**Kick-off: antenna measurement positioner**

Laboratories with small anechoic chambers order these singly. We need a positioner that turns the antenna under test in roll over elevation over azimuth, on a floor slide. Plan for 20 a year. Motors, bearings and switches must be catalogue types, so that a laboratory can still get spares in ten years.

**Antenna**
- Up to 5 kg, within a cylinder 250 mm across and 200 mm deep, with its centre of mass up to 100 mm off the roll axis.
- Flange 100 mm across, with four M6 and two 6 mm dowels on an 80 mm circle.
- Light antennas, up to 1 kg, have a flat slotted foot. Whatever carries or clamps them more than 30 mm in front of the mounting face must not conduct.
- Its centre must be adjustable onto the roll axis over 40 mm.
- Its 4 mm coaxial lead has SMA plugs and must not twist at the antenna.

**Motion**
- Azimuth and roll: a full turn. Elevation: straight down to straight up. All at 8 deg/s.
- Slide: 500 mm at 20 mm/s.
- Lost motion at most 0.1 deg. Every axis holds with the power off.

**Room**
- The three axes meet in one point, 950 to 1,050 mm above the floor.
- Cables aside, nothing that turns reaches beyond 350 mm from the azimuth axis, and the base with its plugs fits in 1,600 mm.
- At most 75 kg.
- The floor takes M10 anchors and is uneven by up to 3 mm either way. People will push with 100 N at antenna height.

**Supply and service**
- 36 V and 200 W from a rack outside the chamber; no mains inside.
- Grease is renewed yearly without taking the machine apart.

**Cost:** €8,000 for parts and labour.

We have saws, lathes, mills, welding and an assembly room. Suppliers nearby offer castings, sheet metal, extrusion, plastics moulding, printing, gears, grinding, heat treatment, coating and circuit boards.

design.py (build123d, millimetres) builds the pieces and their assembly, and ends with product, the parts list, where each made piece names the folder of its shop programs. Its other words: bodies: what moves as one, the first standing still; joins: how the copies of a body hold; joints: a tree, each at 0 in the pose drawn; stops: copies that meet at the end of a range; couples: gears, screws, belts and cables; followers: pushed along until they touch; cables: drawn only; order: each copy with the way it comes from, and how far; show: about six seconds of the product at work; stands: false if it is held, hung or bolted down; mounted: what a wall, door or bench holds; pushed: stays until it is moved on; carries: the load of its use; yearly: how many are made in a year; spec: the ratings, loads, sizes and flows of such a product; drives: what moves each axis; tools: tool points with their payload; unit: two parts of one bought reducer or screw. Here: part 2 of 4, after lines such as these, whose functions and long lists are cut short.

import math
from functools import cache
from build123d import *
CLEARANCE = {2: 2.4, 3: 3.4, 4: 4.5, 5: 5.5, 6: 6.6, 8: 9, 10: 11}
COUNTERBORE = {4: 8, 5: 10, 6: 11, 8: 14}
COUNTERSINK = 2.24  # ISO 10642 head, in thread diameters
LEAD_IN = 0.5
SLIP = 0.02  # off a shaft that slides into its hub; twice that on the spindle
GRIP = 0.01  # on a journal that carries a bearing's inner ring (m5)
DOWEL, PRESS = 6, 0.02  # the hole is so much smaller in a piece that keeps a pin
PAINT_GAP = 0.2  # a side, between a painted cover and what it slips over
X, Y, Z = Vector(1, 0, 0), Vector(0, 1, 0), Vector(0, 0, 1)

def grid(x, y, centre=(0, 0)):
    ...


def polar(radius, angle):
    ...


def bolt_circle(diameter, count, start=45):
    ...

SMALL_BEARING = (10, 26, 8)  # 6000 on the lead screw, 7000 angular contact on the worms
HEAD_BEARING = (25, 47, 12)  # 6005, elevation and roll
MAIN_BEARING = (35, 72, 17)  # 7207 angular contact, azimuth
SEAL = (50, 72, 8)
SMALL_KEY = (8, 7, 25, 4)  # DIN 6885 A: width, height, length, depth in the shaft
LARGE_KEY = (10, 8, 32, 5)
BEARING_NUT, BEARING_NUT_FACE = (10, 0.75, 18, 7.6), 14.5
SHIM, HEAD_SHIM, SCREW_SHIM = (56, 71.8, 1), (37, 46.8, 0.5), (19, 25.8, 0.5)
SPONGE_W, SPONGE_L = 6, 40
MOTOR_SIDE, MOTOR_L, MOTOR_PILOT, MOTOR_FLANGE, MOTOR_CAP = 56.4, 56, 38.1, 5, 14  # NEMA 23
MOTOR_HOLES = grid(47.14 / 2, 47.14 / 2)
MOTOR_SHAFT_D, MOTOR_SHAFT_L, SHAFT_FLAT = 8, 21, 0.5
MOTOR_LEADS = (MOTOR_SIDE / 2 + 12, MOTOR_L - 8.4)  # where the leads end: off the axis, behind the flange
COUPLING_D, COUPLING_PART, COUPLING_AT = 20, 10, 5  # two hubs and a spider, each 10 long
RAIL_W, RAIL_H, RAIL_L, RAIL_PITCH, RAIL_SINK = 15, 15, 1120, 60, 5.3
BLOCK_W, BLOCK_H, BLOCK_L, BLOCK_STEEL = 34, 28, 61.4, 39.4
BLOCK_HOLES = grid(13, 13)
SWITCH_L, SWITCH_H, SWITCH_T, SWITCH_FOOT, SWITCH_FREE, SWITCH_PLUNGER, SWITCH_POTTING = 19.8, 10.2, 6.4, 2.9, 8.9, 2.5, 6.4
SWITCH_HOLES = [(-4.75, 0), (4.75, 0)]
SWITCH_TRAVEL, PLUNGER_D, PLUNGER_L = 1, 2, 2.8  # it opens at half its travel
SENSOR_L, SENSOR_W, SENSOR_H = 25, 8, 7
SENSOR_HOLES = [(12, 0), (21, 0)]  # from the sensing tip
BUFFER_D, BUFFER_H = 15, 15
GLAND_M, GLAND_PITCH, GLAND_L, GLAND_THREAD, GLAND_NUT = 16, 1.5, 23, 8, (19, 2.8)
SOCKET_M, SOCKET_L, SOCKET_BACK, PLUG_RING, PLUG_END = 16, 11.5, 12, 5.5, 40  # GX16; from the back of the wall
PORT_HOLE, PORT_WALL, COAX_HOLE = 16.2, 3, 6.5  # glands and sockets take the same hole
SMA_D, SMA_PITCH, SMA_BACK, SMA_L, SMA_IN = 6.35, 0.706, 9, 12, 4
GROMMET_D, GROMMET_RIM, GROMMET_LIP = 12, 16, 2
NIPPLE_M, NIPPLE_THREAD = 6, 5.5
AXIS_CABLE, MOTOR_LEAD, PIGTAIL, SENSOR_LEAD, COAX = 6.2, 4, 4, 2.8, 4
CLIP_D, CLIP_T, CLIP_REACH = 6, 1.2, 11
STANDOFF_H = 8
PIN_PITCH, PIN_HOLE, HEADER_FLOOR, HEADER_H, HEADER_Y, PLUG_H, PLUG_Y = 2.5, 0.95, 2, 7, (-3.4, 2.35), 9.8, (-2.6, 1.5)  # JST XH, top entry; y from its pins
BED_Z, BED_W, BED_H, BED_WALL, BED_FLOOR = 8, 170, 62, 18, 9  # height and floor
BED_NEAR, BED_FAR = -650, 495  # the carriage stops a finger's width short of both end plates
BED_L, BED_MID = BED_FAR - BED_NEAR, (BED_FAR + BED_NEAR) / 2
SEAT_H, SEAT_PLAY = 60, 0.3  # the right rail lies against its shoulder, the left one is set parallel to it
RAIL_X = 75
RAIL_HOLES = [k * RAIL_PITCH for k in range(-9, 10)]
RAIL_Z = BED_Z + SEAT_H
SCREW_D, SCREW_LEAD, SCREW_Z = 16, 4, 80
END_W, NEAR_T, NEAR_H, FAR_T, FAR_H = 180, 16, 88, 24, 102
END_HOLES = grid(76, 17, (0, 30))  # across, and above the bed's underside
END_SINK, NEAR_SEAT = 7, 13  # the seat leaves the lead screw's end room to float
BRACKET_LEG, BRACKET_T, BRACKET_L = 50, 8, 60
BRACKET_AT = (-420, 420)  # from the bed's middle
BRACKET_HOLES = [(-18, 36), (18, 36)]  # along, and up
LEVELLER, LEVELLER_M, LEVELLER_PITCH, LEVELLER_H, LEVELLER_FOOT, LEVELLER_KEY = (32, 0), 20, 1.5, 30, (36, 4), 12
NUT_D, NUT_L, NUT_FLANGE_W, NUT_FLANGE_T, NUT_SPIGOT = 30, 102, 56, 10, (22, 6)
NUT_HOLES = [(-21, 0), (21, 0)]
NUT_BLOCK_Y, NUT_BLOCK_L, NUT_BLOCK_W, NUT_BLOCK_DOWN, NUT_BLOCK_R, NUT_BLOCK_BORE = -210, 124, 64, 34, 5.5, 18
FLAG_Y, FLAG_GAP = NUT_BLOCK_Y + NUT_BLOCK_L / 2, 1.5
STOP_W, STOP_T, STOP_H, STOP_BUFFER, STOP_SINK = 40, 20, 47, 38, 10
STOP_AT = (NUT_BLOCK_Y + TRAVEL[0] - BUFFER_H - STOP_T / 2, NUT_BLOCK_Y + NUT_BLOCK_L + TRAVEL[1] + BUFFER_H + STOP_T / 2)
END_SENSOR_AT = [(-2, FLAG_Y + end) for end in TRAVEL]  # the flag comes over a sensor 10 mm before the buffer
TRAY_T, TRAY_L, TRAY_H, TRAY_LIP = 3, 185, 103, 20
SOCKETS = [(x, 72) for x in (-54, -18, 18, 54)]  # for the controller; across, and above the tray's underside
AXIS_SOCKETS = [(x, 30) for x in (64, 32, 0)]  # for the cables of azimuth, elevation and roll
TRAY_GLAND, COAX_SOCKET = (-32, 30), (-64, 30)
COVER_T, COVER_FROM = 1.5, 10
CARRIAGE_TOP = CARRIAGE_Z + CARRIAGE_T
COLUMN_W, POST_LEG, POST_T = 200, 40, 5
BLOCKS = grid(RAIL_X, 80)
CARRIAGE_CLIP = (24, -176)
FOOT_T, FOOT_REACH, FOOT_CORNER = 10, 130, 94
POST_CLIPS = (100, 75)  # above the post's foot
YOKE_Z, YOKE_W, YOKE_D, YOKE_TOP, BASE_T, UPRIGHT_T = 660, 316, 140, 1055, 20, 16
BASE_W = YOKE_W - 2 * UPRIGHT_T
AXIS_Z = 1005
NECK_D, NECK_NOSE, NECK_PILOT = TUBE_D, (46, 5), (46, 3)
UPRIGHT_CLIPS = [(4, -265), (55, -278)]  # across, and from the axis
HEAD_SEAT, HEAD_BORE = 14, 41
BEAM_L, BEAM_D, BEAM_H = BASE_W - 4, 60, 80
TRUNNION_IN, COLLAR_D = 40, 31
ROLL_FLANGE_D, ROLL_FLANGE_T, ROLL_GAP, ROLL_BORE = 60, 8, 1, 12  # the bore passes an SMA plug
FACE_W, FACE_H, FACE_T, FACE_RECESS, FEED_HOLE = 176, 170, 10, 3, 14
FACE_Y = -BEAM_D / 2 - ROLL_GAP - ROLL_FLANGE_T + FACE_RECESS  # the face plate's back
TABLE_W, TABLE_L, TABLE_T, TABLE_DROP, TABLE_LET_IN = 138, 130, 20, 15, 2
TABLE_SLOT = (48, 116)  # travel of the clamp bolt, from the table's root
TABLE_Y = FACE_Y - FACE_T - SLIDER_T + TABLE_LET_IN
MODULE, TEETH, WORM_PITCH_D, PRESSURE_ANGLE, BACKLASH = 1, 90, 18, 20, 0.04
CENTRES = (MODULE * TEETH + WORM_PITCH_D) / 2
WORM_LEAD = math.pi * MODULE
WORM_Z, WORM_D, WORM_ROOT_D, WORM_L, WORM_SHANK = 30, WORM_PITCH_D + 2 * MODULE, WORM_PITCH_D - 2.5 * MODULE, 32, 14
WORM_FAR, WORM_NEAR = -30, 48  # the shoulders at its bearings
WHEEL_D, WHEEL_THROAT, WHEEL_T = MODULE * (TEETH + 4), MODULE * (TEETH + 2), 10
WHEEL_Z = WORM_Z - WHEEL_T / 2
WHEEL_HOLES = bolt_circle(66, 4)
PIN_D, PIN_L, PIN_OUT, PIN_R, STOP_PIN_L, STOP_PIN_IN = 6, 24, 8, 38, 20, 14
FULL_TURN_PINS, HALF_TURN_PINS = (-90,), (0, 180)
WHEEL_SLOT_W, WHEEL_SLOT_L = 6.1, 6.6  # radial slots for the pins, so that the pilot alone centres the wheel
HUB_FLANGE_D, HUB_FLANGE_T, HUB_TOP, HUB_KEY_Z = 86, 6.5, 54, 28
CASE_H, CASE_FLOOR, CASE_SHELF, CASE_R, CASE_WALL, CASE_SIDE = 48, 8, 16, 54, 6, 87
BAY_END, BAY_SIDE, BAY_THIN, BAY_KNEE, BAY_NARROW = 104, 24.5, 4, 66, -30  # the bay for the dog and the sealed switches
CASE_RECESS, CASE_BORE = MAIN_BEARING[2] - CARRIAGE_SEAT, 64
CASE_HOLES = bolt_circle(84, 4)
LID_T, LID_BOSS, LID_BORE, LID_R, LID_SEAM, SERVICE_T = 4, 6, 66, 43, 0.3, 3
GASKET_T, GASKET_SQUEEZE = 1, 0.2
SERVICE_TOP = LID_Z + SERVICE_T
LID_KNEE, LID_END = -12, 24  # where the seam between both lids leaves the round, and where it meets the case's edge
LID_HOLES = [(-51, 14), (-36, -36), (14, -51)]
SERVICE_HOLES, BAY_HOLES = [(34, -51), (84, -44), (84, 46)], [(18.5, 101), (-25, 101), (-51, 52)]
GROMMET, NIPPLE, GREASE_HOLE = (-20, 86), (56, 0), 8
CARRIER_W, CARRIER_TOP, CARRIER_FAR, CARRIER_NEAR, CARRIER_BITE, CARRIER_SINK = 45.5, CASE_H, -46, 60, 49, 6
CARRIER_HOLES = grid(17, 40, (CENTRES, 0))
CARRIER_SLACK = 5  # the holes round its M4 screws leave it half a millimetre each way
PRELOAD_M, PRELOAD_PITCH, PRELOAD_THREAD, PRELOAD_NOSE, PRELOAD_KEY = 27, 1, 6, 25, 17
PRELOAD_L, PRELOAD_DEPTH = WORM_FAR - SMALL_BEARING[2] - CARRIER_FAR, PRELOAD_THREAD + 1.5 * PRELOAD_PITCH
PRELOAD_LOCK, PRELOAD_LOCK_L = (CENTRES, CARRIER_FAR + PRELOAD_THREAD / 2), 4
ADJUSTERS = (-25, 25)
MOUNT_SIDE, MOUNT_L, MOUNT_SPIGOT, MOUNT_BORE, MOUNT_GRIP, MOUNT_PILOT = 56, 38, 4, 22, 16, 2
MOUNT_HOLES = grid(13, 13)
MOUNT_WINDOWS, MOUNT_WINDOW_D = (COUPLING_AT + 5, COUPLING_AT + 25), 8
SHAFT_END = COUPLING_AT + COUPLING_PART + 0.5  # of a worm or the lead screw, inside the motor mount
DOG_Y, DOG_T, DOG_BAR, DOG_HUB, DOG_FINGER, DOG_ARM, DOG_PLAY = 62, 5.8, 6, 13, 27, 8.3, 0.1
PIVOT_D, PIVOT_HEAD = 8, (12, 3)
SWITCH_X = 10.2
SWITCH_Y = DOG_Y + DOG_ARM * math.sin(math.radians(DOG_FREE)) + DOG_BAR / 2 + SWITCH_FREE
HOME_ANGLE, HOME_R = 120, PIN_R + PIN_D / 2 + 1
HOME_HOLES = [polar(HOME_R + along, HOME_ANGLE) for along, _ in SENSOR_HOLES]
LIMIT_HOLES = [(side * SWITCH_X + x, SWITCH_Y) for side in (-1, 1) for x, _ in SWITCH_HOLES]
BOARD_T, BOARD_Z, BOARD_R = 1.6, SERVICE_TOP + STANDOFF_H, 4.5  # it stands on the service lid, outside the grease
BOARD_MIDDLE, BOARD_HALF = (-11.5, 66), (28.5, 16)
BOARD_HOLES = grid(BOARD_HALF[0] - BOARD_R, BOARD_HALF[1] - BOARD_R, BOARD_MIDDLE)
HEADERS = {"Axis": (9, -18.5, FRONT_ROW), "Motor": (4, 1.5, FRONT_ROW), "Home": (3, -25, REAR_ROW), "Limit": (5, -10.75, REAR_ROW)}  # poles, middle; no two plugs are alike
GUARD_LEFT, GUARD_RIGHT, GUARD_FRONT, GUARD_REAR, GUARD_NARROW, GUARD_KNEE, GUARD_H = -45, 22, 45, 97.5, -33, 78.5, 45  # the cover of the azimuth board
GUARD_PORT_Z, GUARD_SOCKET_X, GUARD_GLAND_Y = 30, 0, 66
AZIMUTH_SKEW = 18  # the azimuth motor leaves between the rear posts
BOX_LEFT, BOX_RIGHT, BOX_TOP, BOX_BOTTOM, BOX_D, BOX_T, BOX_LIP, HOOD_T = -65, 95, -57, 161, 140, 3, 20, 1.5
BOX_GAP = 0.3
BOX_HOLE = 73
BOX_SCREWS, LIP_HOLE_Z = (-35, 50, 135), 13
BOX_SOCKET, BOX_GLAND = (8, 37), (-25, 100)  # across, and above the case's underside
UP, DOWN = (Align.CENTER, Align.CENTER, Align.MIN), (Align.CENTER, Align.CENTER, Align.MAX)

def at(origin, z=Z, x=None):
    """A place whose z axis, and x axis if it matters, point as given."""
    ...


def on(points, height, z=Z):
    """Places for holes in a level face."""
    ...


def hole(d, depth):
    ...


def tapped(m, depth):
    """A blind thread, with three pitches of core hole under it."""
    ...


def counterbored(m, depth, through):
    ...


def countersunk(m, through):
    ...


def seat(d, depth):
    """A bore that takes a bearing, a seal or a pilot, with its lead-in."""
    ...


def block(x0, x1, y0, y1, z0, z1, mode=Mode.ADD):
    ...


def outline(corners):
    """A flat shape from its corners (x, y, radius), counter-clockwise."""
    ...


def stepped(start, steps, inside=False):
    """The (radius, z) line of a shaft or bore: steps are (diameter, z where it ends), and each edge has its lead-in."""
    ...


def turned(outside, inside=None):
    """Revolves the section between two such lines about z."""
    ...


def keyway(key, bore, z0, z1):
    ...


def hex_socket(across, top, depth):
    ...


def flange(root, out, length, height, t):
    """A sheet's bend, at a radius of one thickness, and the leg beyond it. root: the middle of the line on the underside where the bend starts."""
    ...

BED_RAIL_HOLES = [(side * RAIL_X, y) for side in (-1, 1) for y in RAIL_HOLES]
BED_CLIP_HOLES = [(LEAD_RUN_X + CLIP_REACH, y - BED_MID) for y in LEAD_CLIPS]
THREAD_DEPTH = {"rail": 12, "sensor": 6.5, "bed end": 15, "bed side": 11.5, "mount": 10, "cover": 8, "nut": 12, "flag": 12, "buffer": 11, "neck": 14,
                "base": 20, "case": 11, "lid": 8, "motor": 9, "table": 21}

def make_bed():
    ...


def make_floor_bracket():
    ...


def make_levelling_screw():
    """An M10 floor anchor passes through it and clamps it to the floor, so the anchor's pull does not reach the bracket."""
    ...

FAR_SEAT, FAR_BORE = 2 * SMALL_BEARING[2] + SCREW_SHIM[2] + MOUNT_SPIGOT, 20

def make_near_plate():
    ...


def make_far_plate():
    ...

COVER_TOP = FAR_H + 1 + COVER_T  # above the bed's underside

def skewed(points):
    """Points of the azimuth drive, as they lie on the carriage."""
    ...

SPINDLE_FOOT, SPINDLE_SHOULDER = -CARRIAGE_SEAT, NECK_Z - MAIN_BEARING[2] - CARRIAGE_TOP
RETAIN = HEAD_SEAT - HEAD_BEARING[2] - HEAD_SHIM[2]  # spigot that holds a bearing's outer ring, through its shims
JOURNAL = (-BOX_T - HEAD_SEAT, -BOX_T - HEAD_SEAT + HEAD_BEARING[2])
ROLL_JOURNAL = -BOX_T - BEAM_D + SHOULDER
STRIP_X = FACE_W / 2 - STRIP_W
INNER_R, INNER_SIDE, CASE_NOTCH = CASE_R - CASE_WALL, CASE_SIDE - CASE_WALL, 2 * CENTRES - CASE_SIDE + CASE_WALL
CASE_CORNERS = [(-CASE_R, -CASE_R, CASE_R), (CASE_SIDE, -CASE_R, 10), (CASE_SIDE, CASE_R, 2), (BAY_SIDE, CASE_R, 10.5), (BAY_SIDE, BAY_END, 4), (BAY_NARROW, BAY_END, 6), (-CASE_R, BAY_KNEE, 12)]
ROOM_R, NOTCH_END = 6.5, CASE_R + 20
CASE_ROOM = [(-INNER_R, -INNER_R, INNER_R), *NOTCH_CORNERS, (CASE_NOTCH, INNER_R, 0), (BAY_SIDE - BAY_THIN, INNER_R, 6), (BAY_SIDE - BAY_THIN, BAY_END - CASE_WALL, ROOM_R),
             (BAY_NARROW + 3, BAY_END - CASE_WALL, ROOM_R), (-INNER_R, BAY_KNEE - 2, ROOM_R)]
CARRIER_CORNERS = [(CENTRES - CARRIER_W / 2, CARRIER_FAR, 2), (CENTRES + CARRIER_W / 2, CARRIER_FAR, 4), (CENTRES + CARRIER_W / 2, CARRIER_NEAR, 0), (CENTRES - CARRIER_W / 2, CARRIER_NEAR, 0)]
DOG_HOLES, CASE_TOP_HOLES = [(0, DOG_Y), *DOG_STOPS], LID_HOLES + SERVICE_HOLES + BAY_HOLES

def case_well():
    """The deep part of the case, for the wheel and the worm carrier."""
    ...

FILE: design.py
def make_gear_case():
    """It is packed with 30 g of NLGI 2 synthetic gear grease that suits bronze, and topped up through the nipple over the worm."""
    well = case_well()
    with BuildPart() as case:
        extrude(outline(CASE_CORNERS), amount=CASE_H)
        extrude(Pos(0, 0, CASE_SHELF) * outline(CASE_ROOM), amount=CASE_H, mode=Mode.SUBTRACT)
        extrude(Pos(0, 0, CASE_FLOOR) * well, amount=CASE_H, dir=Z, mode=Mode.SUBTRACT)
        with Locations(at((0, 0, 0), -Z)):
            seat(MAIN_BEARING[1], CASE_RECESS)
            hole(CASE_BORE, CASE_FLOOR)
        for d, places in ((CLEARANCE[5], CASE_HOLES), (4, CARRIER_HOLES)):
            with Locations(*on(places, CASE_FLOOR)):
                hole(d, CASE_FLOOR)
        with Locations(*on(LIMIT_HOLES + HOME_HOLES, CASE_SHELF)):
            tapped(2, THREAD_DEPTH["sensor"])
        with Locations(*on(DOG_HOLES, CASE_SHELF)):
            hole(PIN_D - PRESS, CASE_SHELF)
        with Locations(*on(CASE_TOP_HOLES, CASE_H)):
            tapped(3, THREAD_DEPTH["lid"])
        with Locations(*[at((CASE_SIDE, y, WORM_Z), X) for y in ADJUSTERS]):
            hole(5, CASE_WALL)
    return case.part


def lid_seam(gap):
    r = LID_R + gap
    return [(LID_END + gap, -CASE_R, 1), (r, LID_KNEE, r), (r, r, r), (LID_KNEE, r, r), (-CASE_R, LID_END + gap, 1)]


LID_BOSS_D = 2 * INNER_R - 0.2
LID_CORNERS, SERVICE_CORNERS = CASE_CORNERS[:1] + lid_seam(0), CASE_CORNERS[1:] + lid_seam(LID_SEAM)[::-1]


def make_service_lid():
    """It laps the case lid's boss, comes off alone over the worm carrier and the switches, and keeps the grease from the board that stands on it."""
    with BuildPart() as lid:
        extrude(outline(SERVICE_CORNERS), amount=SERVICE_T)
        for d, places in ((CLEARANCE[3], SERVICE_HOLES + BAY_HOLES), (3, BOARD_HOLES), (NIPPLE_M, [NIPPLE]), (GROMMET_D, [GROMMET])):
            with Locations(*on(places, SERVICE_T)):
                hole(d, SERVICE_T)
    return lid.part


GASKET_HOLES = ((CLEARANCE[3], CASE_TOP_HOLES + BOARD_HOLES), (GREASE_HOLE, [NIPPLE]), (COUNTERBORE[4], CARRIER_HOLES), (GROMMET_RIM + 1, [GROMMET]), (2 * INNER_R, [(0, 0)]))


def make_lid_gasket():
    """One sheet under both lids: it closes their seam, and the gap over the worm carrier."""
    with BuildPart() as gasket:
        extrude(outline(CASE_CORNERS), amount=GASKET_T)
        for d, places in GASKET_HOLES:
            with Locations(*on(places, GASKET_T)):
                hole(d, GASKET_T)
    return gasket.part


def make_case_lid():
    with BuildPart() as lid:
        extrude(outline(LID_CORNERS), amount=LID_T)
        Cylinder(LID_BOSS_D / 2, LID_BOSS, align=DOWN)
        with Locations((0, 0, LID_T)):
            seat(SEAL[1], SEAL[2])
            hole(LID_BORE, LID_T + LID_BOSS)
        with Locations(*on(LID_HOLES, LID_T)):
            hole(CLEARANCE[3], LID_T)
    return lid.part


CARRIER_MOUNT_HOLES = [(CENTRES + x, CARRIER_NEAR, WORM_Z + z) for x, z in MOUNT_HOLES]


def make_worm_carrier():
    with BuildPart() as carrier:
        extrude(Pos(0, 0, CASE_FLOOR) * outline(CARRIER_CORNERS), amount=CARRIER_TOP - CASE_FLOOR)
        Cylinder(CARRIER_BITE, CASE_H, align=UP, mode=Mode.SUBTRACT)
        with Locations(at((CENTRES, CARRIER_NEAR, WORM_Z), Y)):  # H7: the worm slides in with both its bearings
            seat(SMALL_BEARING[1], CARRIER_NEAR - CARRIER_FAR)
        with Locations(at((CENTRES, CARRIER_FAR, WORM_Z), -Y)):
            seat(PRELOAD_M, PRELOAD_DEPTH)
        with Locations(*[at(mouth, Y) for mouth in CARRIER_MOUNT_HOLES]):
            tapped(4, THREAD_DEPTH["mount"])
        with Locations(*on(CARRIER_HOLES, CARRIER_TOP)):
            hole(CARRIER_SLACK, CARRIER_TOP)
            hole(COUNTERBORE[4], CARRIER_SINK)
        for d, place in ((3, PRELOAD_LOCK), (GREASE_HOLE, NIPPLE)):
            with Locations((*place, CARRIER_TOP)):
                hole(d, CARRIER_TOP - WORM_Z)
    return carrier.part


PRELOAD_OUTSIDE = stepped(0, [(PRELOAD_M, PRELOAD_THREAD), (PRELOAD_NOSE, PRELOAD_L)])


def make_preload_plug():
    """It pushes the far outer ring, and so both bearings against the motor mount's spigot, until the worm has no end float; a brass-tipped screw locks it."""
    with BuildPart() as plug:
        turned(PRELOAD_OUTSIDE)
        hex_socket(PRELOAD_KEY, PRELOAD_L, PRELOAD_L)
    return plug.part


MOUNT_CORNERS = [(x, y, 3) for x, y in grid(MOUNT_SIDE / 2, MOUNT_SIDE / 2)]
MOUNT_SPIGOT_D = SMALL_BEARING[1] - 0.04


def make_motor_mount():
    with BuildPart() as mount:
        extrude(outline(MOUNT_CORNERS), amount=MOUNT_L)
        Cylinder(MOUNT_SPIGOT_D / 2, MOUNT_SPIGOT, align=DOWN)  # takes the thrust of the bearing's outer ring
        with Locations((0, 0, MOUNT_L)):  # NEMA 23 face
            seat(MOTOR_PILOT + 0.1, MOUNT_PILOT)
            hole(MOUNT_BORE, MOUNT_L + MOUNT_SPIGOT)
        with Locations(*on(MOTOR_HOLES, MOUNT_L)):
            tapped(5, THREAD_DEPTH["motor"])
        with Locations(*on(MOUNT_HOLES, MOUNT_L)):
            counterbored(4, MOUNT_L - MOUNT_GRIP, MOUNT_L)
        with Locations(*[at((0, MOUNT_SIDE / 2, z), Y) for z in MOUNT_WINDOWS]):  # for the coupling's key
            hole(MOUNT_WINDOW_D, MOUNT_SIDE / 2)
    return mount.part


HUB_FLANGE_Z = WHEEL_Z + WHEEL_T
WHEEL_PINS = [polar(PIN_R, angle) for angle in FULL_TURN_PINS + HALF_TURN_PINS]
HUB_BODY = [(SEAL[0] - SLIP, HUB_FLANGE_Z), (HUB_FLANGE_D, HUB_FLANGE_Z + HUB_FLANGE_T), (SEAL[0], HUB_TOP)]
HEAD_HUB_OUTSIDE = stepped(JOURNAL[1], [(COLLAR_D, JOURNAL[1] + 1), (38, WHEEL_Z)] + HUB_BODY)
HEAD_HUB_INSIDE = stepped(JOURNAL[1], [(HEAD_BEARING[0], HUB_TOP)], True)
AZIMUTH_HUB_OUTSIDE = stepped(CASE_RECESS, [(NECK_NOSE[0], WHEEL_Z)] + HUB_BODY)
AZIMUTH_HUB_INSIDE = stepped(CASE_RECESS, [(MAIN_BEARING[0], HUB_TOP)], True)


def wheel_hub(outside, inside, key, bore, holes, pins):
    with BuildPart() as hub:
        turned(outside, inside)
        keyway(key, bore, outside[0][1], HUB_TOP)
        for d, places in ((5, holes), (PIN_D - PRESS, pins)):
            with Locations(*on(places, HUB_FLANGE_Z + HUB_FLANGE_T)):
                hole(d, HUB_FLANGE_T)
    return hub.part


def make_head_hub():
    return wheel_hub(HEAD_HUB_OUTSIDE, HEAD_HUB_INSIDE, SMALL_KEY, HEAD_BEARING[0], WHEEL_HOLES, WHEEL_PINS)


def make_azimuth_hub():
    """It goes onto the spindle at 200 C, so the key has no play to take up."""
    return wheel_hub(AZIMUTH_HUB_OUTSIDE, AZIMUTH_HUB_INSIDE, LARGE_KEY, MAIN_BEARING[0], skewed(WHEEL_HOLES), skewed(WHEEL_PINS[:1]))


PILOT_OUTSIDE = stepped(-BOX_T - RETAIN, [(HEAD_BEARING[1] - 0.05, -BOX_T), (MAIN_BEARING[1] - 0.05, CASE_RECESS)])
PILOT_INSIDE = stepped(-BOX_T - RETAIN, [(HEAD_BORE, CASE_RECESS)], True)


def make_pilot_ring():
    """It centres the gear case on the bearing, and holds the bearing's outer ring."""
    with BuildPart() as ring:
        turned(PILOT_OUTSIDE, PILOT_INSIDE)
    return ring.part


def dog_outline():
    with BuildSketch() as flat:
        Circle(DOG_HUB / 2)
        SlotCenterToCenter(2 * DOG_ARM, DOG_BAR)
        with Locations((0, -DOG_FINGER / 2)):
            SlotCenterToCenter(DOG_FINGER, DOG_BAR, rotation=90)
        fillet([v for v in flat.vertices() if abs(math.hypot(v.X, v.Y) - DOG_HUB / 2) < 1e-4 and min(abs(v.X), abs(v.Y)) > 1], 1.6)
    return flat.sketch


def make_stop_dog():
    """The wheel's pin swings it onto a limit switch, which opens 3.3 degrees past that end of the working range, and onto a stop pin at 5.7; hardened, it bears the stalled motor."""
    with BuildPart() as dog:
        extrude(dog_outline(), amount=DOG_T)
        with Locations((0, 0, DOG_T)):
            hole(PIVOT_D + DOG_PLAY, DOG_T)
    return dog.part


PIVOT_L = DOG_T + 2 * DOG_PLAY
PIVOT_OUTSIDE = stepped(-STOP_PIN_IN, [(PIN_D, 0), (PIVOT_D, PIVOT_L), (PIVOT_HEAD[0], PIVOT_L + PIVOT_HEAD[1])])


def make_dog_pivot():
    """Its shank is pressed into the case, as deep as the stop pins."""
    with BuildPart() as pivot:
        turned(PIVOT_OUTSIDE)
    return pivot.part


BOARD_CORNERS = [(x, y, BOARD_R) for x, y in grid(*BOARD_HALF, BOARD_MIDDLE)]


def pin_row(poles):
    return [(k - (poles - 1) / 2) * PIN_PITCH for k in range(poles)]


def make_junction_board():
    with BuildPart() as board:
        extrude(outline(BOARD_CORNERS), amount=BOARD_T)
        with Locations(*on(BOARD_HOLES, BOARD_T)):
            hole(3.2, BOARD_T)
        with Locations(*[(x + along, y, BOARD_T) for poles, x, y in HEADERS.values() for along in pin_row(poles)]):
            hole(PIN_HOLE, BOARD_T)
    return board.part


GUARD_OUTLINE = [(GUARD_LEFT, GUARD_FRONT), (GUARD_RIGHT, GUARD_FRONT), (GUARD_RIGHT, GUARD_REAR), (GUARD_NARROW, GUARD_REAR), (GUARD_LEFT, GUARD_KNEE)]
GUARD_FLANGE = [(-CASE_R, GUARD_FRONT, 3), (BAY_SIDE, GUARD_FRONT, 3), *CASE_CORNERS[4:]]
GUARD_PORTS = [((GUARD_SOCKET_X, GUARD_REAR, GUARD_PORT_Z), Y), ((GUARD_RIGHT, GUARD_GLAND_Y, GUARD_PORT_Z), X)]  # the axis' socket, the motor lead's gland


def guard_walls():
    """The outside and the inside of the board cover, seen from above."""
    outside = outline([(x, y, ROOM_R + PORT_WALL) for x, y in GUARD_OUTLINE])
    with BuildSketch() as inside:
        add(outside)
        offset(amount=-PORT_WALL)
    return outside, inside.sketch


def make_board_cover():
    """It does for the azimuth board what the hoods do on the head."""
    outside, inside = guard_walls()
    with BuildPart() as cover:
        extrude(outline(GUARD_FLANGE), amount=PORT_WALL)
        extrude(outside, amount=GUARD_H)
        extrude(inside, amount=GUARD_H - PORT_WALL, mode=Mode.SUBTRACT)
        with Locations(*on(BAY_HOLES, PORT_WALL)):
            hole(CLEARANCE[3], PORT_WALL)
        with Locations(*[at(*port) for port in GUARD_PORTS]):
            hole(PORT_HOLE, PORT_WALL)
    return cover.part


BASE_SIDES = (BOX_LEFT + HOOD_T + PAINT_GAP, BOX_RIGHT - HOOD_T - PAINT_GAP)
BASE_FROM, BASE_WALL_H = BOX_TOP + 2 * HOOD_T, BOX_D - HOOD_T - BOX_GAP


def make_box_base():
    left, right, end = BASE_SIDES[0] + 2 * BOX_T, BASE_SIDES[1] - 2 * BOX_T, BOX_BOTTOM - 2 * BOX_T
    with BuildPart() as base:
        block(left, right, BASE_FROM, end, 0, BOX_T)
        flange(((left + right) / 2, end, 0), Y, right - left, BASE_WALL_H, BOX_T)
        for side, root, edge in zip((-1, 1), (left, right), BASE_SIDES):
            flange((root, (BASE_FROM + end - BOX_T) / 2, 0), X * side, end - BOX_T - BASE_FROM, BOX_LIP, BOX_T)
            block(root, edge - side * HOOD_T, BOX_BOTTOM - BOX_T, BOX_BOTTOM, 3 * BOX_T, BASE_WALL_H)
            with Locations(*[at((edge, y, LIP_HOLE_Z), X * side) for y in BOX_SCREWS]):
                hole(3, BOX_T)
        for d, places in ((BOX_HOLE, [(0, 0)]), (CLEARANCE[5], CASE_HOLES)):
            with Locations(*on(places, BOX_T)):
                hole(d, BOX_T)
        with Locations(*[at((x, BOX_BOTTOM, z + BOX_T), Y) for x, z in (BOX_SOCKET, BOX_GLAND)]):
            hole(PORT_HOLE, BOX_T)
    return base.part


HOOD_W, HOOD_H = BOX_RIGHT - BOX_LEFT, BOX_D - 1


def make_hood():
    """Its outer face lies on z = 0, and its walls stand up from it."""
    half, start = HOOD_W / 2 - 2 * HOOD_T, BOX_TOP + 2 * HOOD_T
    with BuildPart() as hood:
        block(-half, half, start, BOX_BOTTOM, 0, HOOD_T)
        flange((0, start, 0), -Y, 2 * half, HOOD_H, HOOD_T)
        for side in (-1, 1):
            flange((side * half, (start + BOX_BOTTOM) / 2, 0), X * side, BOX_BOTTOM - start, HOOD_H, HOOD_T)
            block(side * half, side * (HOOD_W / 2 - HOOD_T - BOX_GAP), BOX_TOP, BOX_TOP + HOOD_T, 3 * HOOD_T, HOOD_H)  # the walls close the corner
            block(side * HOOD_W / 2, side * (HOOD_W / 2 - HOOD_T), BOX_TOP, start, 3 * HOOD_T, HOOD_H)
            with Locations(*[at((side * HOOD_W / 2, y, BOX_D - LIP_HOLE_Z), X * side) for y in BOX_SCREWS]):
                hole(CLEARANCE[3], HOOD_T)
    return hood.part


# ================================================================ bought parts
def hexagon(across, z, height):
    with BuildSketch(Plane.XY.offset(z), mode=Mode.PRIVATE) as flats:
        RegularPolygon(across / 2, 6, major_radius=False)
    extrude(flats.sketch, amount=height)


def shank(m, length):
    return [(0.39 * m, -length), (m / 2, 0.1 * m - length)]


@cache
def make_cap_screw(m, length):
    head, key = {2: (3.8, 1.5), 3: (5.5, 2.5), 4: (7, 3), 5: (8.5, 4), 6: (10, 5), 8: (13, 6)}[m]
    with BuildPart() as screw:
        turned(shank(m, length) + [(m / 2, 0), (head / 2, 0), (head / 2, 0.9 * m), (0.45 * head, m)])
        hex_socket(key, m, 0.55 * m)
    return screw.part


@cache
def make_button_screw(m, length):
    head, height, key = {3: (5.7, 1.65, 2), 4: (7.6, 2.2, 2.5)}[m]
    with BuildPart() as screw:
        turned(shank(m, length) + [(m / 2, 0), (head / 2, 0), (head / 2, 0.15 * height), (0.4 * head, 0.65 * height), (0.22 * head, height)])
        hex_socket(key, height, 0.6 * height)
    return screw.part


@cache
def make_flat_screw(m, length):
    with BuildPart() as screw:
        turned(shank(m, length) + [(m / 2, (1 - COUNTERSINK) * m / 2), (COUNTERSINK * m / 2, 0)])
        hex_socket(m - 2, 0, 0.45 * m)
    return screw.part


@cache
def make_set_screw(m, length):
    with BuildPart() as screw:
        turned(shank(m, length) + [(m / 2, 0)])
        hex_socket(m / 2, 0, 0.39 * length)
    return screw.part


HEX = {8: (13, 5.3, 6.8), 10: (16, 6.4, 8.4)}  # across flats, height of a head and of a nut


@cache
def make_hex_bolt(m, length):
    with BuildPart() as bolt:
        turned(shank(m, length) + [(m / 2, 0)])
        hexagon(HEX[m][0], 0, HEX[m][1])
    return bolt.part


@cache
def make_hex_nut(m, across, height):
    with BuildPart() as nut:
        hexagon(across, 0, height)
        Hole(m / 2)
    return nut.part


@cache
def make_slotted_nut(m, pitch, outside, height, face=None):
    with BuildPart() as nut:
        turned([((face or outside - 1) / 2, 0), (outside / 2, 1), (outside / 2, height)])
        with PolarLocations(outside / 2, 4):
            Box(outside / 8, outside / 8, height, align=UP, mode=Mode.SUBTRACT)
        Hole(m / 2)
    return nut.part


@cache
def make_dowel(d, length):
    with BuildPart() as dowel:
        turned(stepped(0, [(d, length)]))
    return dowel.part


@cache
def make_washer(size):
    with BuildPart() as washer:
        Cylinder(size[1] / 2, size[2], align=UP)
        Hole(size[0] / 2)
    return washer.part


@cache
def make_sponge():
    """It closes the gap between the case and the worm carrier, and is drawn as it sits there: 6 thick when free, squeezed by 30 %."""
    with BuildPart() as strip:
        Box(INNER_SIDE - CENTRES - CARRIER_W / 2, SPONGE_W, SPONGE_L, align=(Align.MIN, Align.CENTER, Align.MIN))
    return strip.part


@cache
def make_key(key):
    with BuildPart() as bar:
        with BuildSketch():
            SlotOverall(key[2], key[0])
        extrude(amount=key[1])
    return bar.part


def race(bearing):
    """Diameter at which a bearing's inner ring ends."""
    return bearing[0] + 0.32 * (bearing[1] - bearing[0])


def raceway(bearing, play=0):
    """The (radius, z) line between both rings, where the balls lie in the inner ring's groove."""
    r, width = race(bearing) / 2 + play, bearing[2]
    return [(r, 0.3 * width + play), (r - 0.1 * width, 0.4 * width + play), (r - 0.1 * width, 0.6 * width - play), (r, 0.7 * width - play)]


@cache
def make_inner_ring(bearing):
    with BuildPart() as ring:
        turned([(race(bearing) / 2, 0), *raceway(bearing), (race(bearing) / 2, bearing[2])], stepped(0, [(bearing[0], bearing[2])], True))
    return ring.part


@cache
def make_outer_ring(bearing):
    inside, rim, width = race(bearing) / 2 + 0.04, 0.36 * bearing[1] + 0.14 * bearing[0], bearing[2]
    with BuildPart() as ring:  # with its balls and seals
        turned(stepped(0, [(bearing[1], width)]), [(rim, 0), (rim, 0.4), (inside, 0.4), *raceway(bearing, 0.04), (inside, width - 0.4), (rim, width - 0.4), (rim, width)])
    return ring.part


@cache
def make_lip_seal():
    """It is drawn as fitted, with its lip opened to the hub and its rim squeezed to the seat."""
    r, wide, w = SEAL[0] / 2, (SEAL[1] - SEAL[0]) / 2, SEAL[2]
    case = [(0.93, 0), (1, 0.1), (1, 0.9), (0.93, 1), (0.76, 1), (0.72, 0.95), (0.72, 0.28)]
    lip = [(0.3, 0.28), (0.25, 0.42), (0.36, 0.6), (0.36, 0.88), (0.23, 0.95), (0, 0.72), (0.2, 0.28), (0.22, 0)]
    with BuildPart() as seal:
        revolve(Plane.XZ * outline([(r + a * wide, b * w, 0) for a, b in case] + [(r + a * w, b * w, 0) for a, b in lip]), Axis.Z)
    return seal.part


# Worm and wheel are a gear maker's matched set; it cuts the worm's ends and the wheel's holes and slots to drawing.
WORM_END = CARRIER_NEAR + SHAFT_END
WORM_BLANK = stepped(WORM_FAR - SMALL_BEARING[2] - 1, [(SMALL_BEARING[0] + GRIP, WORM_FAR), (WORM_SHANK, -WORM_L / 2), (WORM_D, WORM_L / 2), (WORM_SHANK, WORM_NEAR),
                                                       (SMALL_BEARING[0] + GRIP, WORM_NEAR + SMALL_BEARING[2] + 1), (MOTOR_SHAFT_D - SLIP, WORM_END)])
WORM_RUN_OUT = WORM_L / 2 + (WORM_D - WORM_SHANK) / 2 - LEAD_IN  # the thread runs out on a 45 degree cone at each end
WORM_OUTSIDE = [(r, math.copysign(WORM_RUN_OUT, z) if (2 * r, abs(z)) == (WORM_SHANK, WORM_L / 2) else z) for r, z in WORM_BLANK]
FLANK = math.tan(math.radians(PRESSURE_ANGLE))


def worm_gap(d):
    """Width of the worm's groove at that diameter; the worm carries all the backlash."""
    return WORM_LEAD / 2 + BACKLASH + (d - WORM_PITCH_D) * FLANK


@cache
def make_worm():
    root, over = WORM_ROOT_D, WORM_D + 0.6
    section = Plane.XZ * outline([(root / 2, -worm_gap(root) / 2, 0), (over / 2, -worm_gap(over) / 2, 0), (over / 2, worm_gap(over) / 2, 0), (root / 2, worm_gap(root) / 2, 0)])
    turn = sweep(section, Helix(WORM_LEAD, WORM_LEAD, WORM_PITCH_D / 2), is_frenet=True)
    turns = math.ceil(WORM_L / 2 / WORM_LEAD) + 1
    with BuildPart() as worm:
        turned(WORM_OUTSIDE)
        block(-MOTOR_SHAFT_D, MOTOR_SHAFT_D, MOTOR_SHAFT_D / 2 - SHAFT_FLAT, MOTOR_SHAFT_D, WORM_END - 10, WORM_END, Mode.SUBTRACT)
        for k in range(-turns, turns):
            with Locations(Location((0, 0, (k + 0.25) * WORM_LEAD), (0, 0, -90))):
                add(turn, mode=Mode.SUBTRACT)
    return worm.part


def wheel_flank(r, z, side):
    """Angle of a flank of the gap on +x, at that radius and height from the wheel's middle: the worm's section there rolls on the wheel as a rack."""
    pitch_r, screw, reach = WORM_PITCH_D / 2, WORM_LEAD / (2 * math.pi), CENTRES - r
    for _ in range(40):  # closes in on the point of the rack that touches at this radius
        worm_r = math.hypot(reach, z)
        touch = (reach - pitch_r) / (side * FLANK * reach / worm_r + screw * z / worm_r ** 2)
        reach = CENTRES - math.sqrt(r ** 2 - touch ** 2)
    rack = side * (WORM_LEAD + BACKLASH - worm_gap(2 * worm_r)) / 2 + screw * math.atan2(z, reach)
    return math.degrees(math.asin(touch / r) - (touch - rack) / (CENTRES - pitch_r))


def wheel_rim(z):
    """The outline of the teeth at that height from the wheel's middle; tips and roots follow the worm."""
    tip = WHEEL_THROAT / 2 + (WHEEL_D - WHEEL_THROAT) / 2 * (2 * z / WHEEL_T) ** 2
    root = CENTRES - math.sqrt((WORM_D / 2 + MODULE / 4) ** 2 - z ** 2)
    radii = (tip, (tip + root) / 2, root)
    gap = [(r, wheel_flank(r, z, -1)) for r in radii] + [(r, wheel_flank(r, z, 1)) for r in radii[::-1]]
    corners = [Vector(*polar(r, angle + 360 * k / TEETH), WHEEL_T / 2 + z) for k in range(TEETH + 1) for r, angle in gap]
    return Wire([edge for k in range(0, 6 * TEETH, 6) for edge in (Edge.make_three_point_arc(*corners[k:k + 3]), Edge.make_line(*corners[k + 2:k + 4]),
                                                                   Edge.make_three_point_arc(*corners[k + 3:k + 6]), Edge.make_line(*corners[k + 5:k + 7]))])


@cache
def make_worm_wheel():
    """Throated, so it touches the worm along a line: 210 MPa at 20 N m, where its bronze bears 425."""
    rims = [wheel_rim(k * WHEEL_T / 4) for k in range(-2, 3)]
    with BuildPart() as wheel:
        add(Solid.make_loft(rims))
        with Locations((0, 0, WHEEL_T)):
            seat(SEAL[0], WHEEL_T)
        with Locations(*on(WHEEL_HOLES, 0, -Z)):
            countersunk(5, WHEEL_T)
        with BuildSketch():  # their flanks back up the screws, and prop a pin that runs against the stop
            with Locations(*[Location(polar(PIN_R, angle), angle) for angle in FULL_TURN_PINS + HALF_TURN_PINS]):
                SlotOverall(WHEEL_SLOT_L, WHEEL_SLOT_W)
        extrude(amount=WHEEL_T, mode=Mode.SUBTRACT)
    return wheel.part


def motor_length(top, length):
    """A length of the motor's body, with room at its corners for the screws."""
    with BuildPart() as body:
        with Locations((0, 0, top)):
            Box(MOTOR_SIDE, MOTOR_SIDE, length, align=DOWN)
        with Locations(*[Location((x, y, top), (0, 0, math.degrees(math.atan2(y, x)))) for x, y in MOTOR_HOLES]):
            hole(9.6, length)
            Box(MOTOR_SIDE, 9.6, length, align=(Align.MIN, Align.CENTER, Align.MAX), mode=Mode.SUBTRACT)
    return body.part


@cache
def make_motor_flange():
    with BuildPart() as cap:
        Box(MOTOR_SIDE, MOTOR_SIDE, MOTOR_FLANGE, align=DOWN)
        chamfer(cap.edges().filter_by(Axis.Z), 4)
        with Locations(*MOTOR_HOLES):
            hole(5.1, MOTOR_FLANGE)
        Cylinder(MOTOR_PILOT / 2, 1.6, align=UP)
        Hole(MOTOR_SHAFT_D / 2 + 0.05)
    return cap.part


ROTOR_D, ROTOR_END = 30, 4 - MOTOR_L


@cache
def make_motor_stator():
    with BuildPart() as stator:
        add(motor_length(-MOTOR_FLANGE, MOTOR_L - MOTOR_FLANGE))
        with Locations((0, 0, -MOTOR_FLANGE)):
            hole(ROTOR_D + 0.5, MOTOR_L - MOTOR_FLANGE - MOTOR_CAP + 0.1)
            hole(MOTOR_SHAFT_D + 0.1, -ROTOR_END - MOTOR_FLANGE + 0.1)
        with Locations(at((0, -MOTOR_LEADS[0], -MOTOR_LEADS[1]), -Y)):  # the sleeved leads
            Cylinder(2, MOTOR_LEADS[0] - MOTOR_SIDE / 2 + 1, align=DOWN)
    return stator.part


@cache
def make_motor_rotor():
    with BuildPart() as rotor:
        turned(stepped(ROTOR_END, [(MOTOR_SHAFT_D, MOTOR_CAP - MOTOR_L), (ROTOR_D, -MOTOR_FLANGE - 0.1), (MOTOR_SHAFT_D, MOTOR_SHAFT_L)]))
        block(-MOTOR_SHAFT_D, MOTOR_SHAFT_D, MOTOR_SHAFT_D / 2 - SHAFT_FLAT, MOTOR_SHAFT_D, MOTOR_SHAFT_L - 15, MOTOR_SHAFT_L, Mode.SUBTRACT)
    return rotor.part


def claws(*angles):
    with BuildSketch() as flat:
        for angle in angles:
            Polygon(polar(6, angle - 20), polar(12, angle - 20), polar(12, angle + 20), polar(6, angle + 20), align=None)
        Circle(COUPLING_D / 2, mode=Mode.INTERSECT)
    return flat.sketch


@cache
def make_coupling_hub():
    with BuildPart() as hub:
        Cylinder(COUPLING_D / 2, COUPLING_PART, align=UP)
        extrude(Pos(0, 0, COUPLING_PART) * claws(45, 225), amount=COUPLING_PART - 1)
        Hole(MOTOR_SHAFT_D / 2)
        with Locations(at((0, COUPLING_D / 2, COUPLING_PART / 2), Y)):
            hole(4, COUPLING_D / 2)
    return hub.part


@cache
def make_coupling_spider():
    with BuildPart() as spider:
        Cylinder(COUPLING_D / 2, COUPLING_PART, align=UP)
        extrude(claws(45, 135, 225, 315), amount=COUPLING_PART, mode=Mode.SUBTRACT)
        Hole(MOTOR_SHAFT_D / 2 + 0.5)
    return spider.part


def rail_section(play):
    w, n, h = RAIL_W / 2 + play, 5.5 + play, RAIL_H
    side = [(w, -play), (w, 0.45 * h), (n, 0.58 * h), (n, 0.68 * h), (w, 0.8 * h), (w, 0.95 * h + play), (w - 0.05 * h, h + play)]
    return Plane.XZ * outline([(x, z, 0) for x, z in side] + [(-x, z, 0) for x, z in side[::-1]])


def make_rail():
    with BuildPart() as rail:
        extrude(rail_section(0), amount=RAIL_L / 2, both=True)
        with Locations(*[(0, y, RAIL_H) for y in RAIL_HOLES]):
            hole(CLEARANCE[4], RAIL_H)
            hole(7.5, RAIL_SINK)
    return rail.part


@cache
def make_guide_block():
    with BuildPart() as guide:
        with Locations((0, 0, BLOCK_H)):
            Box(BLOCK_W, BLOCK_STEEL, BLOCK_H - 4.3, align=DOWN)
        with Locations((0, 0, 4.3)):  # end caps with wipers
            Box(BLOCK_W - 1, BLOCK_L, BLOCK_H - 5.5, align=UP)
        extrude(rail_section(0.05), amount=BLOCK_L, both=True, mode=Mode.SUBTRACT)
        with Locations(*on(BLOCK_HOLES, BLOCK_H)):
            hole(4, 5)
    return guide.part


# The lead screw's z runs along the bed from the far plate's inner face.
SCREW_NEAR = -BED_L - 2
SCREW_FAR = FAR_T - FAR_SEAT
SCREW_NUT_AT = SCREW_FAR + 2 * SMALL_BEARING[2]
SCREW_THREAD_END = SCREW_NUT_AT + BEARING_NUT[3] + 1


def make_lead_screw():
    end = FAR_T + SHAFT_END
    with BuildPart() as screw:
        turned(stepped(SCREW_NEAR - SMALL_BEARING[2] - 1, [(SMALL_BEARING[0] + GRIP, SCREW_NEAR), (WORM_SHANK, SCREW_NEAR + 5), (SCREW_D, -2), (WORM_SHANK, SCREW_FAR),
                                                           (SMALL_BEARING[0] + GRIP, SCREW_NUT_AT - 0.5), (BEARING_NUT[0], SCREW_THREAD_END), (MOTOR_SHAFT_D - SLIP, end)]))
        block(-MOTOR_SHAFT_D, MOTOR_SHAFT_D, MOTOR_SHAFT_D / 2 - SHAFT_FLAT, MOTOR_SHAFT_D, end - 10, end, Mode.SUBTRACT)
    return screw.part

def make_lead_nut():
    with BuildPart() as nut:
        turned(stepped(-NUT_SPIGOT[1], [(NUT_SPIGOT[0] - SLIP, 0), (NUT_D - 0.5, NUT_L)]))
        with BuildSketch():
            SlotOverall(NUT_FLANGE_W, NUT_D)
        extrude(amount=NUT_FLANGE_T)
        Hole(SCREW_D / 2 + 0.05)
        with Locations(*on(NUT_HOLES, NUT_FLANGE_T)):
            hole(CLEARANCE[5], NUT_FLANGE_T)
    return nut.part


@cache
def make_buffer_stud():
    with BuildPart() as stud:
        turned(shank(4, 10) + [(2, 0), (BUFFER_D / 2, 0), (BUFFER_D / 2, 2)])
    return stud.part


@cache
def make_buffer_rubber():
    with BuildPart() as rubber:
        turned(stepped(2, [(BUFFER_D, BUFFER_H)]))
    return rubber.part


PLUNGER = at((-SWITCH_PLUNGER, SWITCH_FREE, SWITCH_T / 2), Y)  # its tip


@cache
def make_limit_switch():
    with BuildPart() as switch:
        block(-SWITCH_L / 2, SWITCH_L / 2, -SWITCH_FOOT - SWITCH_POTTING, SWITCH_H - SWITCH_FOOT, 0, SWITCH_T)
        with Locations(*on(SWITCH_HOLES, SWITCH_T)):
            hole(2.35, SWITCH_T)
        with Locations(PLUNGER):
            hole(PLUNGER_D + 0.1, PLUNGER_L + SWITCH_TRAVEL)
    return switch.part


@cache
def make_switch_plunger():
    with BuildPart() as plunger:
        Cylinder(PLUNGER_D / 2, PLUNGER_L, align=DOWN)
        fillet(plunger.edges().group_by(Axis.Z)[-1], 0.4)
    return plunger.part


@cache
def make_sensor():
    with BuildPart() as sensor:
        block(0, SENSOR_L, -SENSOR_W / 2, SENSOR_W / 2, 0, SENSOR_H)
        with Locations(*on(SENSOR_HOLES, SENSOR_H)):
            hole(CLEARANCE[2], SENSOR_H)
    return sensor.part


@cache
def make_grease_nipple():
    with BuildPart() as nipple:
        turned(shank(NIPPLE_M, NIPPLE_THREAD) + [(NIPPLE_M / 2, 3), (2.2, 4.5), (2.2, 6), (3.25, 7.2), (3.25, 8.4), (2, 10.5)])
        hexagon(7, 0, 3)
        Hole(1)
    return nipple.part


GROMMET_LEADS = bolt_circle(4.4, 3, 180)  # home sensor, right and left limit switch


@cache
def make_grommet():
    r, rim = GROMMET_D / 2, GROMMET_RIM / 2
    with BuildPart() as grommet:
        turned([(rim - 1, -SERVICE_T - GROMMET_LIP), (rim, -SERVICE_T), (r, -SERVICE_T), (r, 0), (rim, 0), (rim - 1, GROMMET_LIP)])
        with Locations(*GROMMET_LEADS):
            Hole(SENSOR_LEAD / 2)
    return grommet.part


def make_coax_bush():
    """It is drawn as fitted, squeezed between the roll shaft's bore and the lead."""
    with BuildPart() as bush:
        turned(stepped(-10, [(ROLL_BORE, 0), (ROLL_BORE + 4, 2)]))
        Hole(COAX / 2)
    return bush.part


@cache
def make_standoff():
    with BuildPart() as standoff:
        turned([(2.8, 0), (3.25, 0.45), (3.25, STANDOFF_H - 0.45), (2.8, STANDOFF_H)])
        with BuildSketch():
            RegularPolygon(2.75, 6, major_radius=False, rotation=30)
        extrude(amount=STANDOFF_H, mode=Mode.INTERSECT)
        turned(shank(3, 6) + [(1.5, -0.75), (1.175, -0.75), (1.175, 0)])
        with Locations((0, 0, STANDOFF_H)):
            hole(3, 6)
    return standoff.part


def plug_nose(poles, mode, tight=0):
    """What of a plug goes into its header, with the two ribs that key it."""
    half = pin_row(poles)[-1]
    block(-half - 1.6 - tight / 2, half + 1.6 + tight / 2, *PLUG_Y, HEADER_FLOOR, HEADER_H, mode)
    for x in (-half, half):
        block(x - 0.4, x + 0.4, PLUG_Y[1], HEADER_Y[1], HEADER_FLOOR + 1, HEADER_H, mode)


@cache
def make_header(poles):
    half = pin_row(poles)[-1] + 2.45
    with BuildPart() as header:
        block(-half, half, *HEADER_Y, 0, HEADER_H)
        plug_nose(poles, Mode.SUBTRACT)
        for x in pin_row(poles):
            block(x - 0.32, x + 0.32, -0.32, 0.32, -3.4, 0)
    return header.part


@cache
def make_plug(poles):
    half = pin_row(poles)[-1] + 2.4
    with BuildPart() as plug:
        block(-half, half, PLUG_Y[0], HEADER_Y[1], HEADER_H, PLUG_H)
        plug_nose(poles, Mode.ADD, 2 * PRESS)  # it holds by friction
    return plug.part


@cache
def make_gland():
    r = GLAND_M / 2
    with BuildPart() as gland:
        turned([(r, -GLAND_THREAD), (r, 7), (10.3, 7), (10.3, 17), (9.4, 20.5), (7, GLAND_L)])
        hexagon(GLAND_NUT[0], 0, 4.5)
        Hole(5.4)
        with Locations((0, 0, GLAND_L - 2)):  # the slit insert, which goes round the lead once its plug is through
            Cylinder(5.4, 8, align=DOWN)
        Hole(COAX / 2)
    return gland.part


def make_blanking_plug():
    with BuildPart() as plug:
        turned(shank(GLAND_M, GLAND_THREAD) + [(GLAND_M / 2, 0), (10, 0), (10, 2), (9, 3)])
        block(-0.8, 0.8, -6, 6, 1, 3, Mode.SUBTRACT)
    return plug.part


@cache
def make_axis_socket():
    r = SOCKET_M / 2
    with BuildPart() as socket:
        turned([(r, -7.5), (r, -2.5), (9.5, -2.5), (9.5, 0), (r, 0), (r, SOCKET_L - 0.4), (r - 0.4, SOCKET_L)])
        with Locations((0, 0, SOCKET_L)):
            hole(13.2, SOCKET_L - 1)
            with Locations((0, 6.6)):  # for the plug's key
                Box(2.2, 1.2, SOCKET_L - 1, align=DOWN, mode=Mode.SUBTRACT)
        with Locations(*[(x, y, -SOCKET_BACK) for x, y in bolt_circle(8.2, 8, 112.5) + [(0, 0)]]):
            Cylinder(0.5, SOCKET_BACK + SOCKET_L - 2, align=UP)
    return socket.part


@cache
def make_cable_plug():
    """It is drawn with its ring screwed home on the socket."""
    r = SOCKET_M / 2
    with BuildPart() as plug:
        turned([(6.45, 1), (6.45, SOCKET_L), (r, SOCKET_L), (r, PLUG_RING), (9.5, PLUG_RING), (9.5, 15), (8.5, 15), (8.5, 29), (5.5, 32), (5.5, PLUG_END)])
        block(-0.9, 0.9, 6, 6.9, 1, SOCKET_L)  # the key
        with Locations((0, 0, PLUG_END - 3.5)):  # the cable clamp
            Box(17, 5, 5)
        with Locations(at((0, 0, 1), -Z)):
            hole(11.5, SOCKET_L)
        with Locations((0, 0, PLUG_END)):
            hole(7, 24)
    return plug.part


def make_coax_socket():
    with BuildPart() as socket:
        turned(stepped(-SMA_BACK, [(SMA_D, SMA_L)]))
        hexagon(9.5, -2.5, 2.5)
        with Locations(at((0, 0, SMA_L)), at((0, 0, -SMA_BACK), -Z)):
            hole(4.6, 2)
    return socket.part


def make_coax_plug():
    with BuildPart() as plug:
        hexagon(8, -SMA_IN, 8)
        Cylinder(2.8, SMA_L, align=UP)
        Cylinder(SMA_D / 2, SMA_IN, align=DOWN, mode=Mode.SUBTRACT)
    return plug.part


@cache
def make_cable_clip():
    with BuildPart() as clip:
        with BuildSketch(Plane.XZ):
            with Locations((0, CLIP_D / 2 + CLIP_T)):
                Circle(CLIP_D / 2 + CLIP_T)
            Rectangle(CLIP_REACH + 5, 2 * CLIP_T, align=(Align.MIN, Align.MIN))
            with Locations((0, CLIP_D / 2 + CLIP_T)):
                Circle(CLIP_D / 2, mode=Mode.SUBTRACT)
        extrude(amount=5, both=True)
        with Locations((CLIP_REACH, 0)):
            Hole(2.2)
    return clip.part


# ================================================================ places
BED = Pos(0, BED_MID, BED_Z)
FLOOR_Z = BED_Z + BED_FLOOR
BRACKETS = [at((side * BED_W / 2, BED_MID + y, BED_Z), Z, X * side) for side in (-1, 1) for y in BRACKET_AT]
NEAR_PLATE, FAR_PLATE = at((0, BED_NEAR, BED_Z), -Y, X), at((0, BED_FAR, BED_Z), Y, -X)
LEAD_SCREW, LEAD_NUT = at((0, BED_FAR, SCREW_Z), Y, -X), at((0, NUT_BLOCK_Y, SCREW_Z), -Y, X)
STOPS = [at((0, y, FLOOR_Z), Z, X * way) for y, way in zip(STOP_AT, (1, -1))]
BUFFERS = [stop * at((0, STOP_T / 2, STOP_BUFFER), Y) for stop in STOPS]
TRAY = Pos(0, BED_FAR, BED_Z - TRAY_T)
COVER = at((0, BED_FAR + COVER_FROM, BED_Z + COVER_TOP), -Z, -X)
FLAG_Z = FLOOR_Z + SENSOR_H + FLAG_GAP + HEX[8][1]
CORNERS = [at((x, y, CARRIAGE_TOP + FOOT_T), Z, way) for (x, y), way in zip(grid(COLUMN_W / 2, COLUMN_W / 2), (X, Y, -X, -Y))]
FEET = [Pos(0, 0, CARRIAGE_TOP) * Rot(0, 0, turn) for turn in (180, 0)]
DRIVES = [Pos(0, 0, CARRIAGE_TOP) * Rot(0, 0, AZIMUTH_SKEW), at((YOKE_W / 2 + BOX_T, 0, AXIS_Z), X, -Y), at((0, BEAM_D / 2 + BOX_T, AXIS_Z), Y, X)]
AZIMUTH, ELEVATION, ROLL = DRIVES
BOXES = DRIVES[1:]
SPINDLE, IDLE_SIDE = Pos(0, 0, CARRIAGE_TOP), Rot(0, 0, 180) * ELEVATION
UPRIGHTS = [at((side * BASE_W / 2, 0, AXIS_Z), X * side, Y * side) for side in (1, -1)]
WORMS = [drive * at((CENTRES, 0, WORM_Z), Y, -X) for drive in DRIVES]
MOUNTS = [worm * Pos(0, 0, CARRIER_NEAR) for worm in WORMS] + [LEAD_SCREW * Pos(0, 0, FAR_T)]
MOTORS = [mount * at((0, 0, MOUNT_L), -Z, across) for mount, across in zip(MOUNTS, (X, X, X, -Y))]
COUPLING_HUBS = [mount * end for mount in MOUNTS for end in (Pos(0, 0, COUPLING_AT), at((0, 0, COUPLING_AT + 3 * COUPLING_PART), -Z, -X))]
WORM_BEARINGS = [worm * Pos(0, 0, z) for worm in WORMS for z in (WORM_FAR - SMALL_BEARING[2], WORM_NEAR)]
SMALL_BEARINGS = [LEAD_SCREW * Pos(0, 0, z) for z in (SCREW_NEAR - SMALL_BEARING[2], SCREW_FAR, SCREW_FAR + SMALL_BEARING[2])]
HEAD_BEARINGS = [side * Pos(0, 0, JOURNAL[0]) for side in (ELEVATION, IDLE_SIDE, ROLL)] + [ROLL * Pos(0, 0, ROLL_JOURNAL)]
MAIN_BEARINGS = [SPINDLE * Pos(0, 0, z) for z in (SPINDLE_FOOT, SPINDLE_SHOULDER)]
SWITCHES = [at((-SWITCH_X, SWITCH_Y, CASE_SHELF), Z, -X), at((SWITCH_X, SWITCH_Y, CASE_SHELF + SWITCH_T), -Z, X)]
HOME_SENSORS, END_SENSORS = [drive * Rot(0, 0, HOME_ANGLE) * Pos(HOME_R, 0, CASE_SHELF) for drive in DRIVES], [Pos(x, y, FLOOR_Z) for x, y in END_SENSOR_AT]
GUARD = AZIMUTH * Pos(0, 0, SERVICE_TOP)
# A port's z points outward, from the back of its wall.
TRAY_PORTS = [TRAY * at((x, TRAY_L - PORT_WALL, z), Y, -X) for x, z in (*SOCKETS, *AXIS_SOCKETS, TRAY_GLAND, COAX_SOCKET)]
DRIVE_PORTS = [[GUARD * at(Vector(mouth) - out * PORT_WALL, out, Z.cross(out)) for mouth, out in GUARD_PORTS],
               *[[box * at((x, BOX_BOTTOM - PORT_WALL, z), Y, -X) for x, z in (BOX_SOCKET, BOX_GLAND)] for box in BOXES]]
SOCKET_PORTS, COAX_PORT = TRAY_PORTS[:7] + [socket for socket, _ in DRIVE_PORTS], TRAY_PORTS[8]
GLAND_PORTS = [DRIVE_PORTS[0][1], DRIVE_PORTS[2][1], TRAY_PORTS[7], DRIVE_PORTS[1][1]]  # the last is blanked off
HEADER_PLACES = {name: [Pos(x, y, BOARD_Z + BOARD_T)] for name, (_, x, y) in HEADERS.items()}
HOODS = [box * at(((BOX_LEFT + BOX_RIGHT) / 2, 0, BOX_D - BOX_T), -Z, -X) for box in BOXES]
FACE = at((0, FACE_Y, AXIS_Z), -Y, X)
SLIDER = FACE * Pos(0, 0, FACE_T)
STRIPS = [SLIDER * at((side * STRIP_X, 0, 0), Z, X * side) for side in (-1, 1)]
TABLE = Pos(0, TABLE_Y, AXIS_Z - TABLE_DROP - TABLE_T)
JAW = TABLE * Pos(0, -TABLE_SLOT[1], TABLE_T)
CLIP_SCREWS = [at((*CARRIAGE_CLIP, CARRIAGE_TOP), Z, X),
               *[CORNERS[2] * at((0, POST_LEG / 2, z), -X, Y * way) for z, way in zip(POST_CLIPS, (-1, 1))],
               *[UPRIGHTS[0] * Pos(*place, UPRIGHT_T) for place in UPRIGHT_CLIPS], *[BED * Pos(*place, BED_FLOOR) for place in BED_CLIP_HOLES]]
CLIPS = [screw * Pos(-CLIP_REACH, 0, 0) for screw in CLIP_SCREWS]


def spread(frames, places, piece):
    """A copy of the piece at each place in each frame."""
    return [frame * place * piece for frame in frames for place in places]


def key_place(key, shaft_d, z):
    return at((shaft_d / 2 - key[3], 0, z), X, Z)


if __name__ == "__main__":
    HERE = [Location()]
    assembly = Compound(children=[
        BED * make_bed(),  # Bed-1
        *spread(BRACKETS, HERE, make_floor_bracket()),  # Floor bracket
        *spread(BRACKETS, [at((BRACKET_T, y, z), X) for y, z in BRACKET_HOLES], make_cap_screw(6, 16)),  # Bracket screw
        *spread(BRACKETS, [Pos(*LEVELLER, -BED_Z)], make_levelling_screw()),  # Levelling screw
        *spread(BRACKETS, [Pos(*LEVELLER, BRACKET_T)], make_hex_nut(LEVELLER_M, 30, 10)),  # Levelling nut
        *spread([BED], [Pos(side * RAIL_X, 0, SEAT_H) for side in (-1, 1)], make_rail()),  # Guide rail
        *spread([BED], on(BED_RAIL_HOLES, SEAT_H + RAIL_H - RAIL_SINK), make_cap_screw(4, 20)),  # Rail screw
        *spread(HERE, on(BLOCKS, RAIL_Z), make_guide_block()),  # Guide block
        NEAR_PLATE * make_near_plate(),  # Near plate-1
        FAR_PLATE * make_far_plate(),  # Far plate-1
        *spread([NEAR_PLATE], on(END_HOLES, NEAR_T - END_SINK), make_cap_screw(6, 20)),  # Near plate screw
        *spread([FAR_PLATE], on(END_HOLES, FAR_T - END_SINK), make_cap_screw(6, 30)),  # Far plate screw
        LEAD_SCREW * make_lead_screw(),  # Lead screw-1
        LEAD_SCREW * Pos(0, 0, SCREW_NUT_AT) * make_slotted_nut(*BEARING_NUT, BEARING_NUT_FACE),  # Bearing nut-1
        LEAD_SCREW * Pos(0, 0, SCREW_NUT_AT) * make_washer(SCREW_SHIM),  # Lead screw shim-1
        LEAD_NUT * make_lead_nut(),  # Lead nut-1
        *spread([LEAD_NUT], on(NUT_HOLES, NUT_FLANGE_T), make_cap_screw(5, 20)),  # Lead nut screw
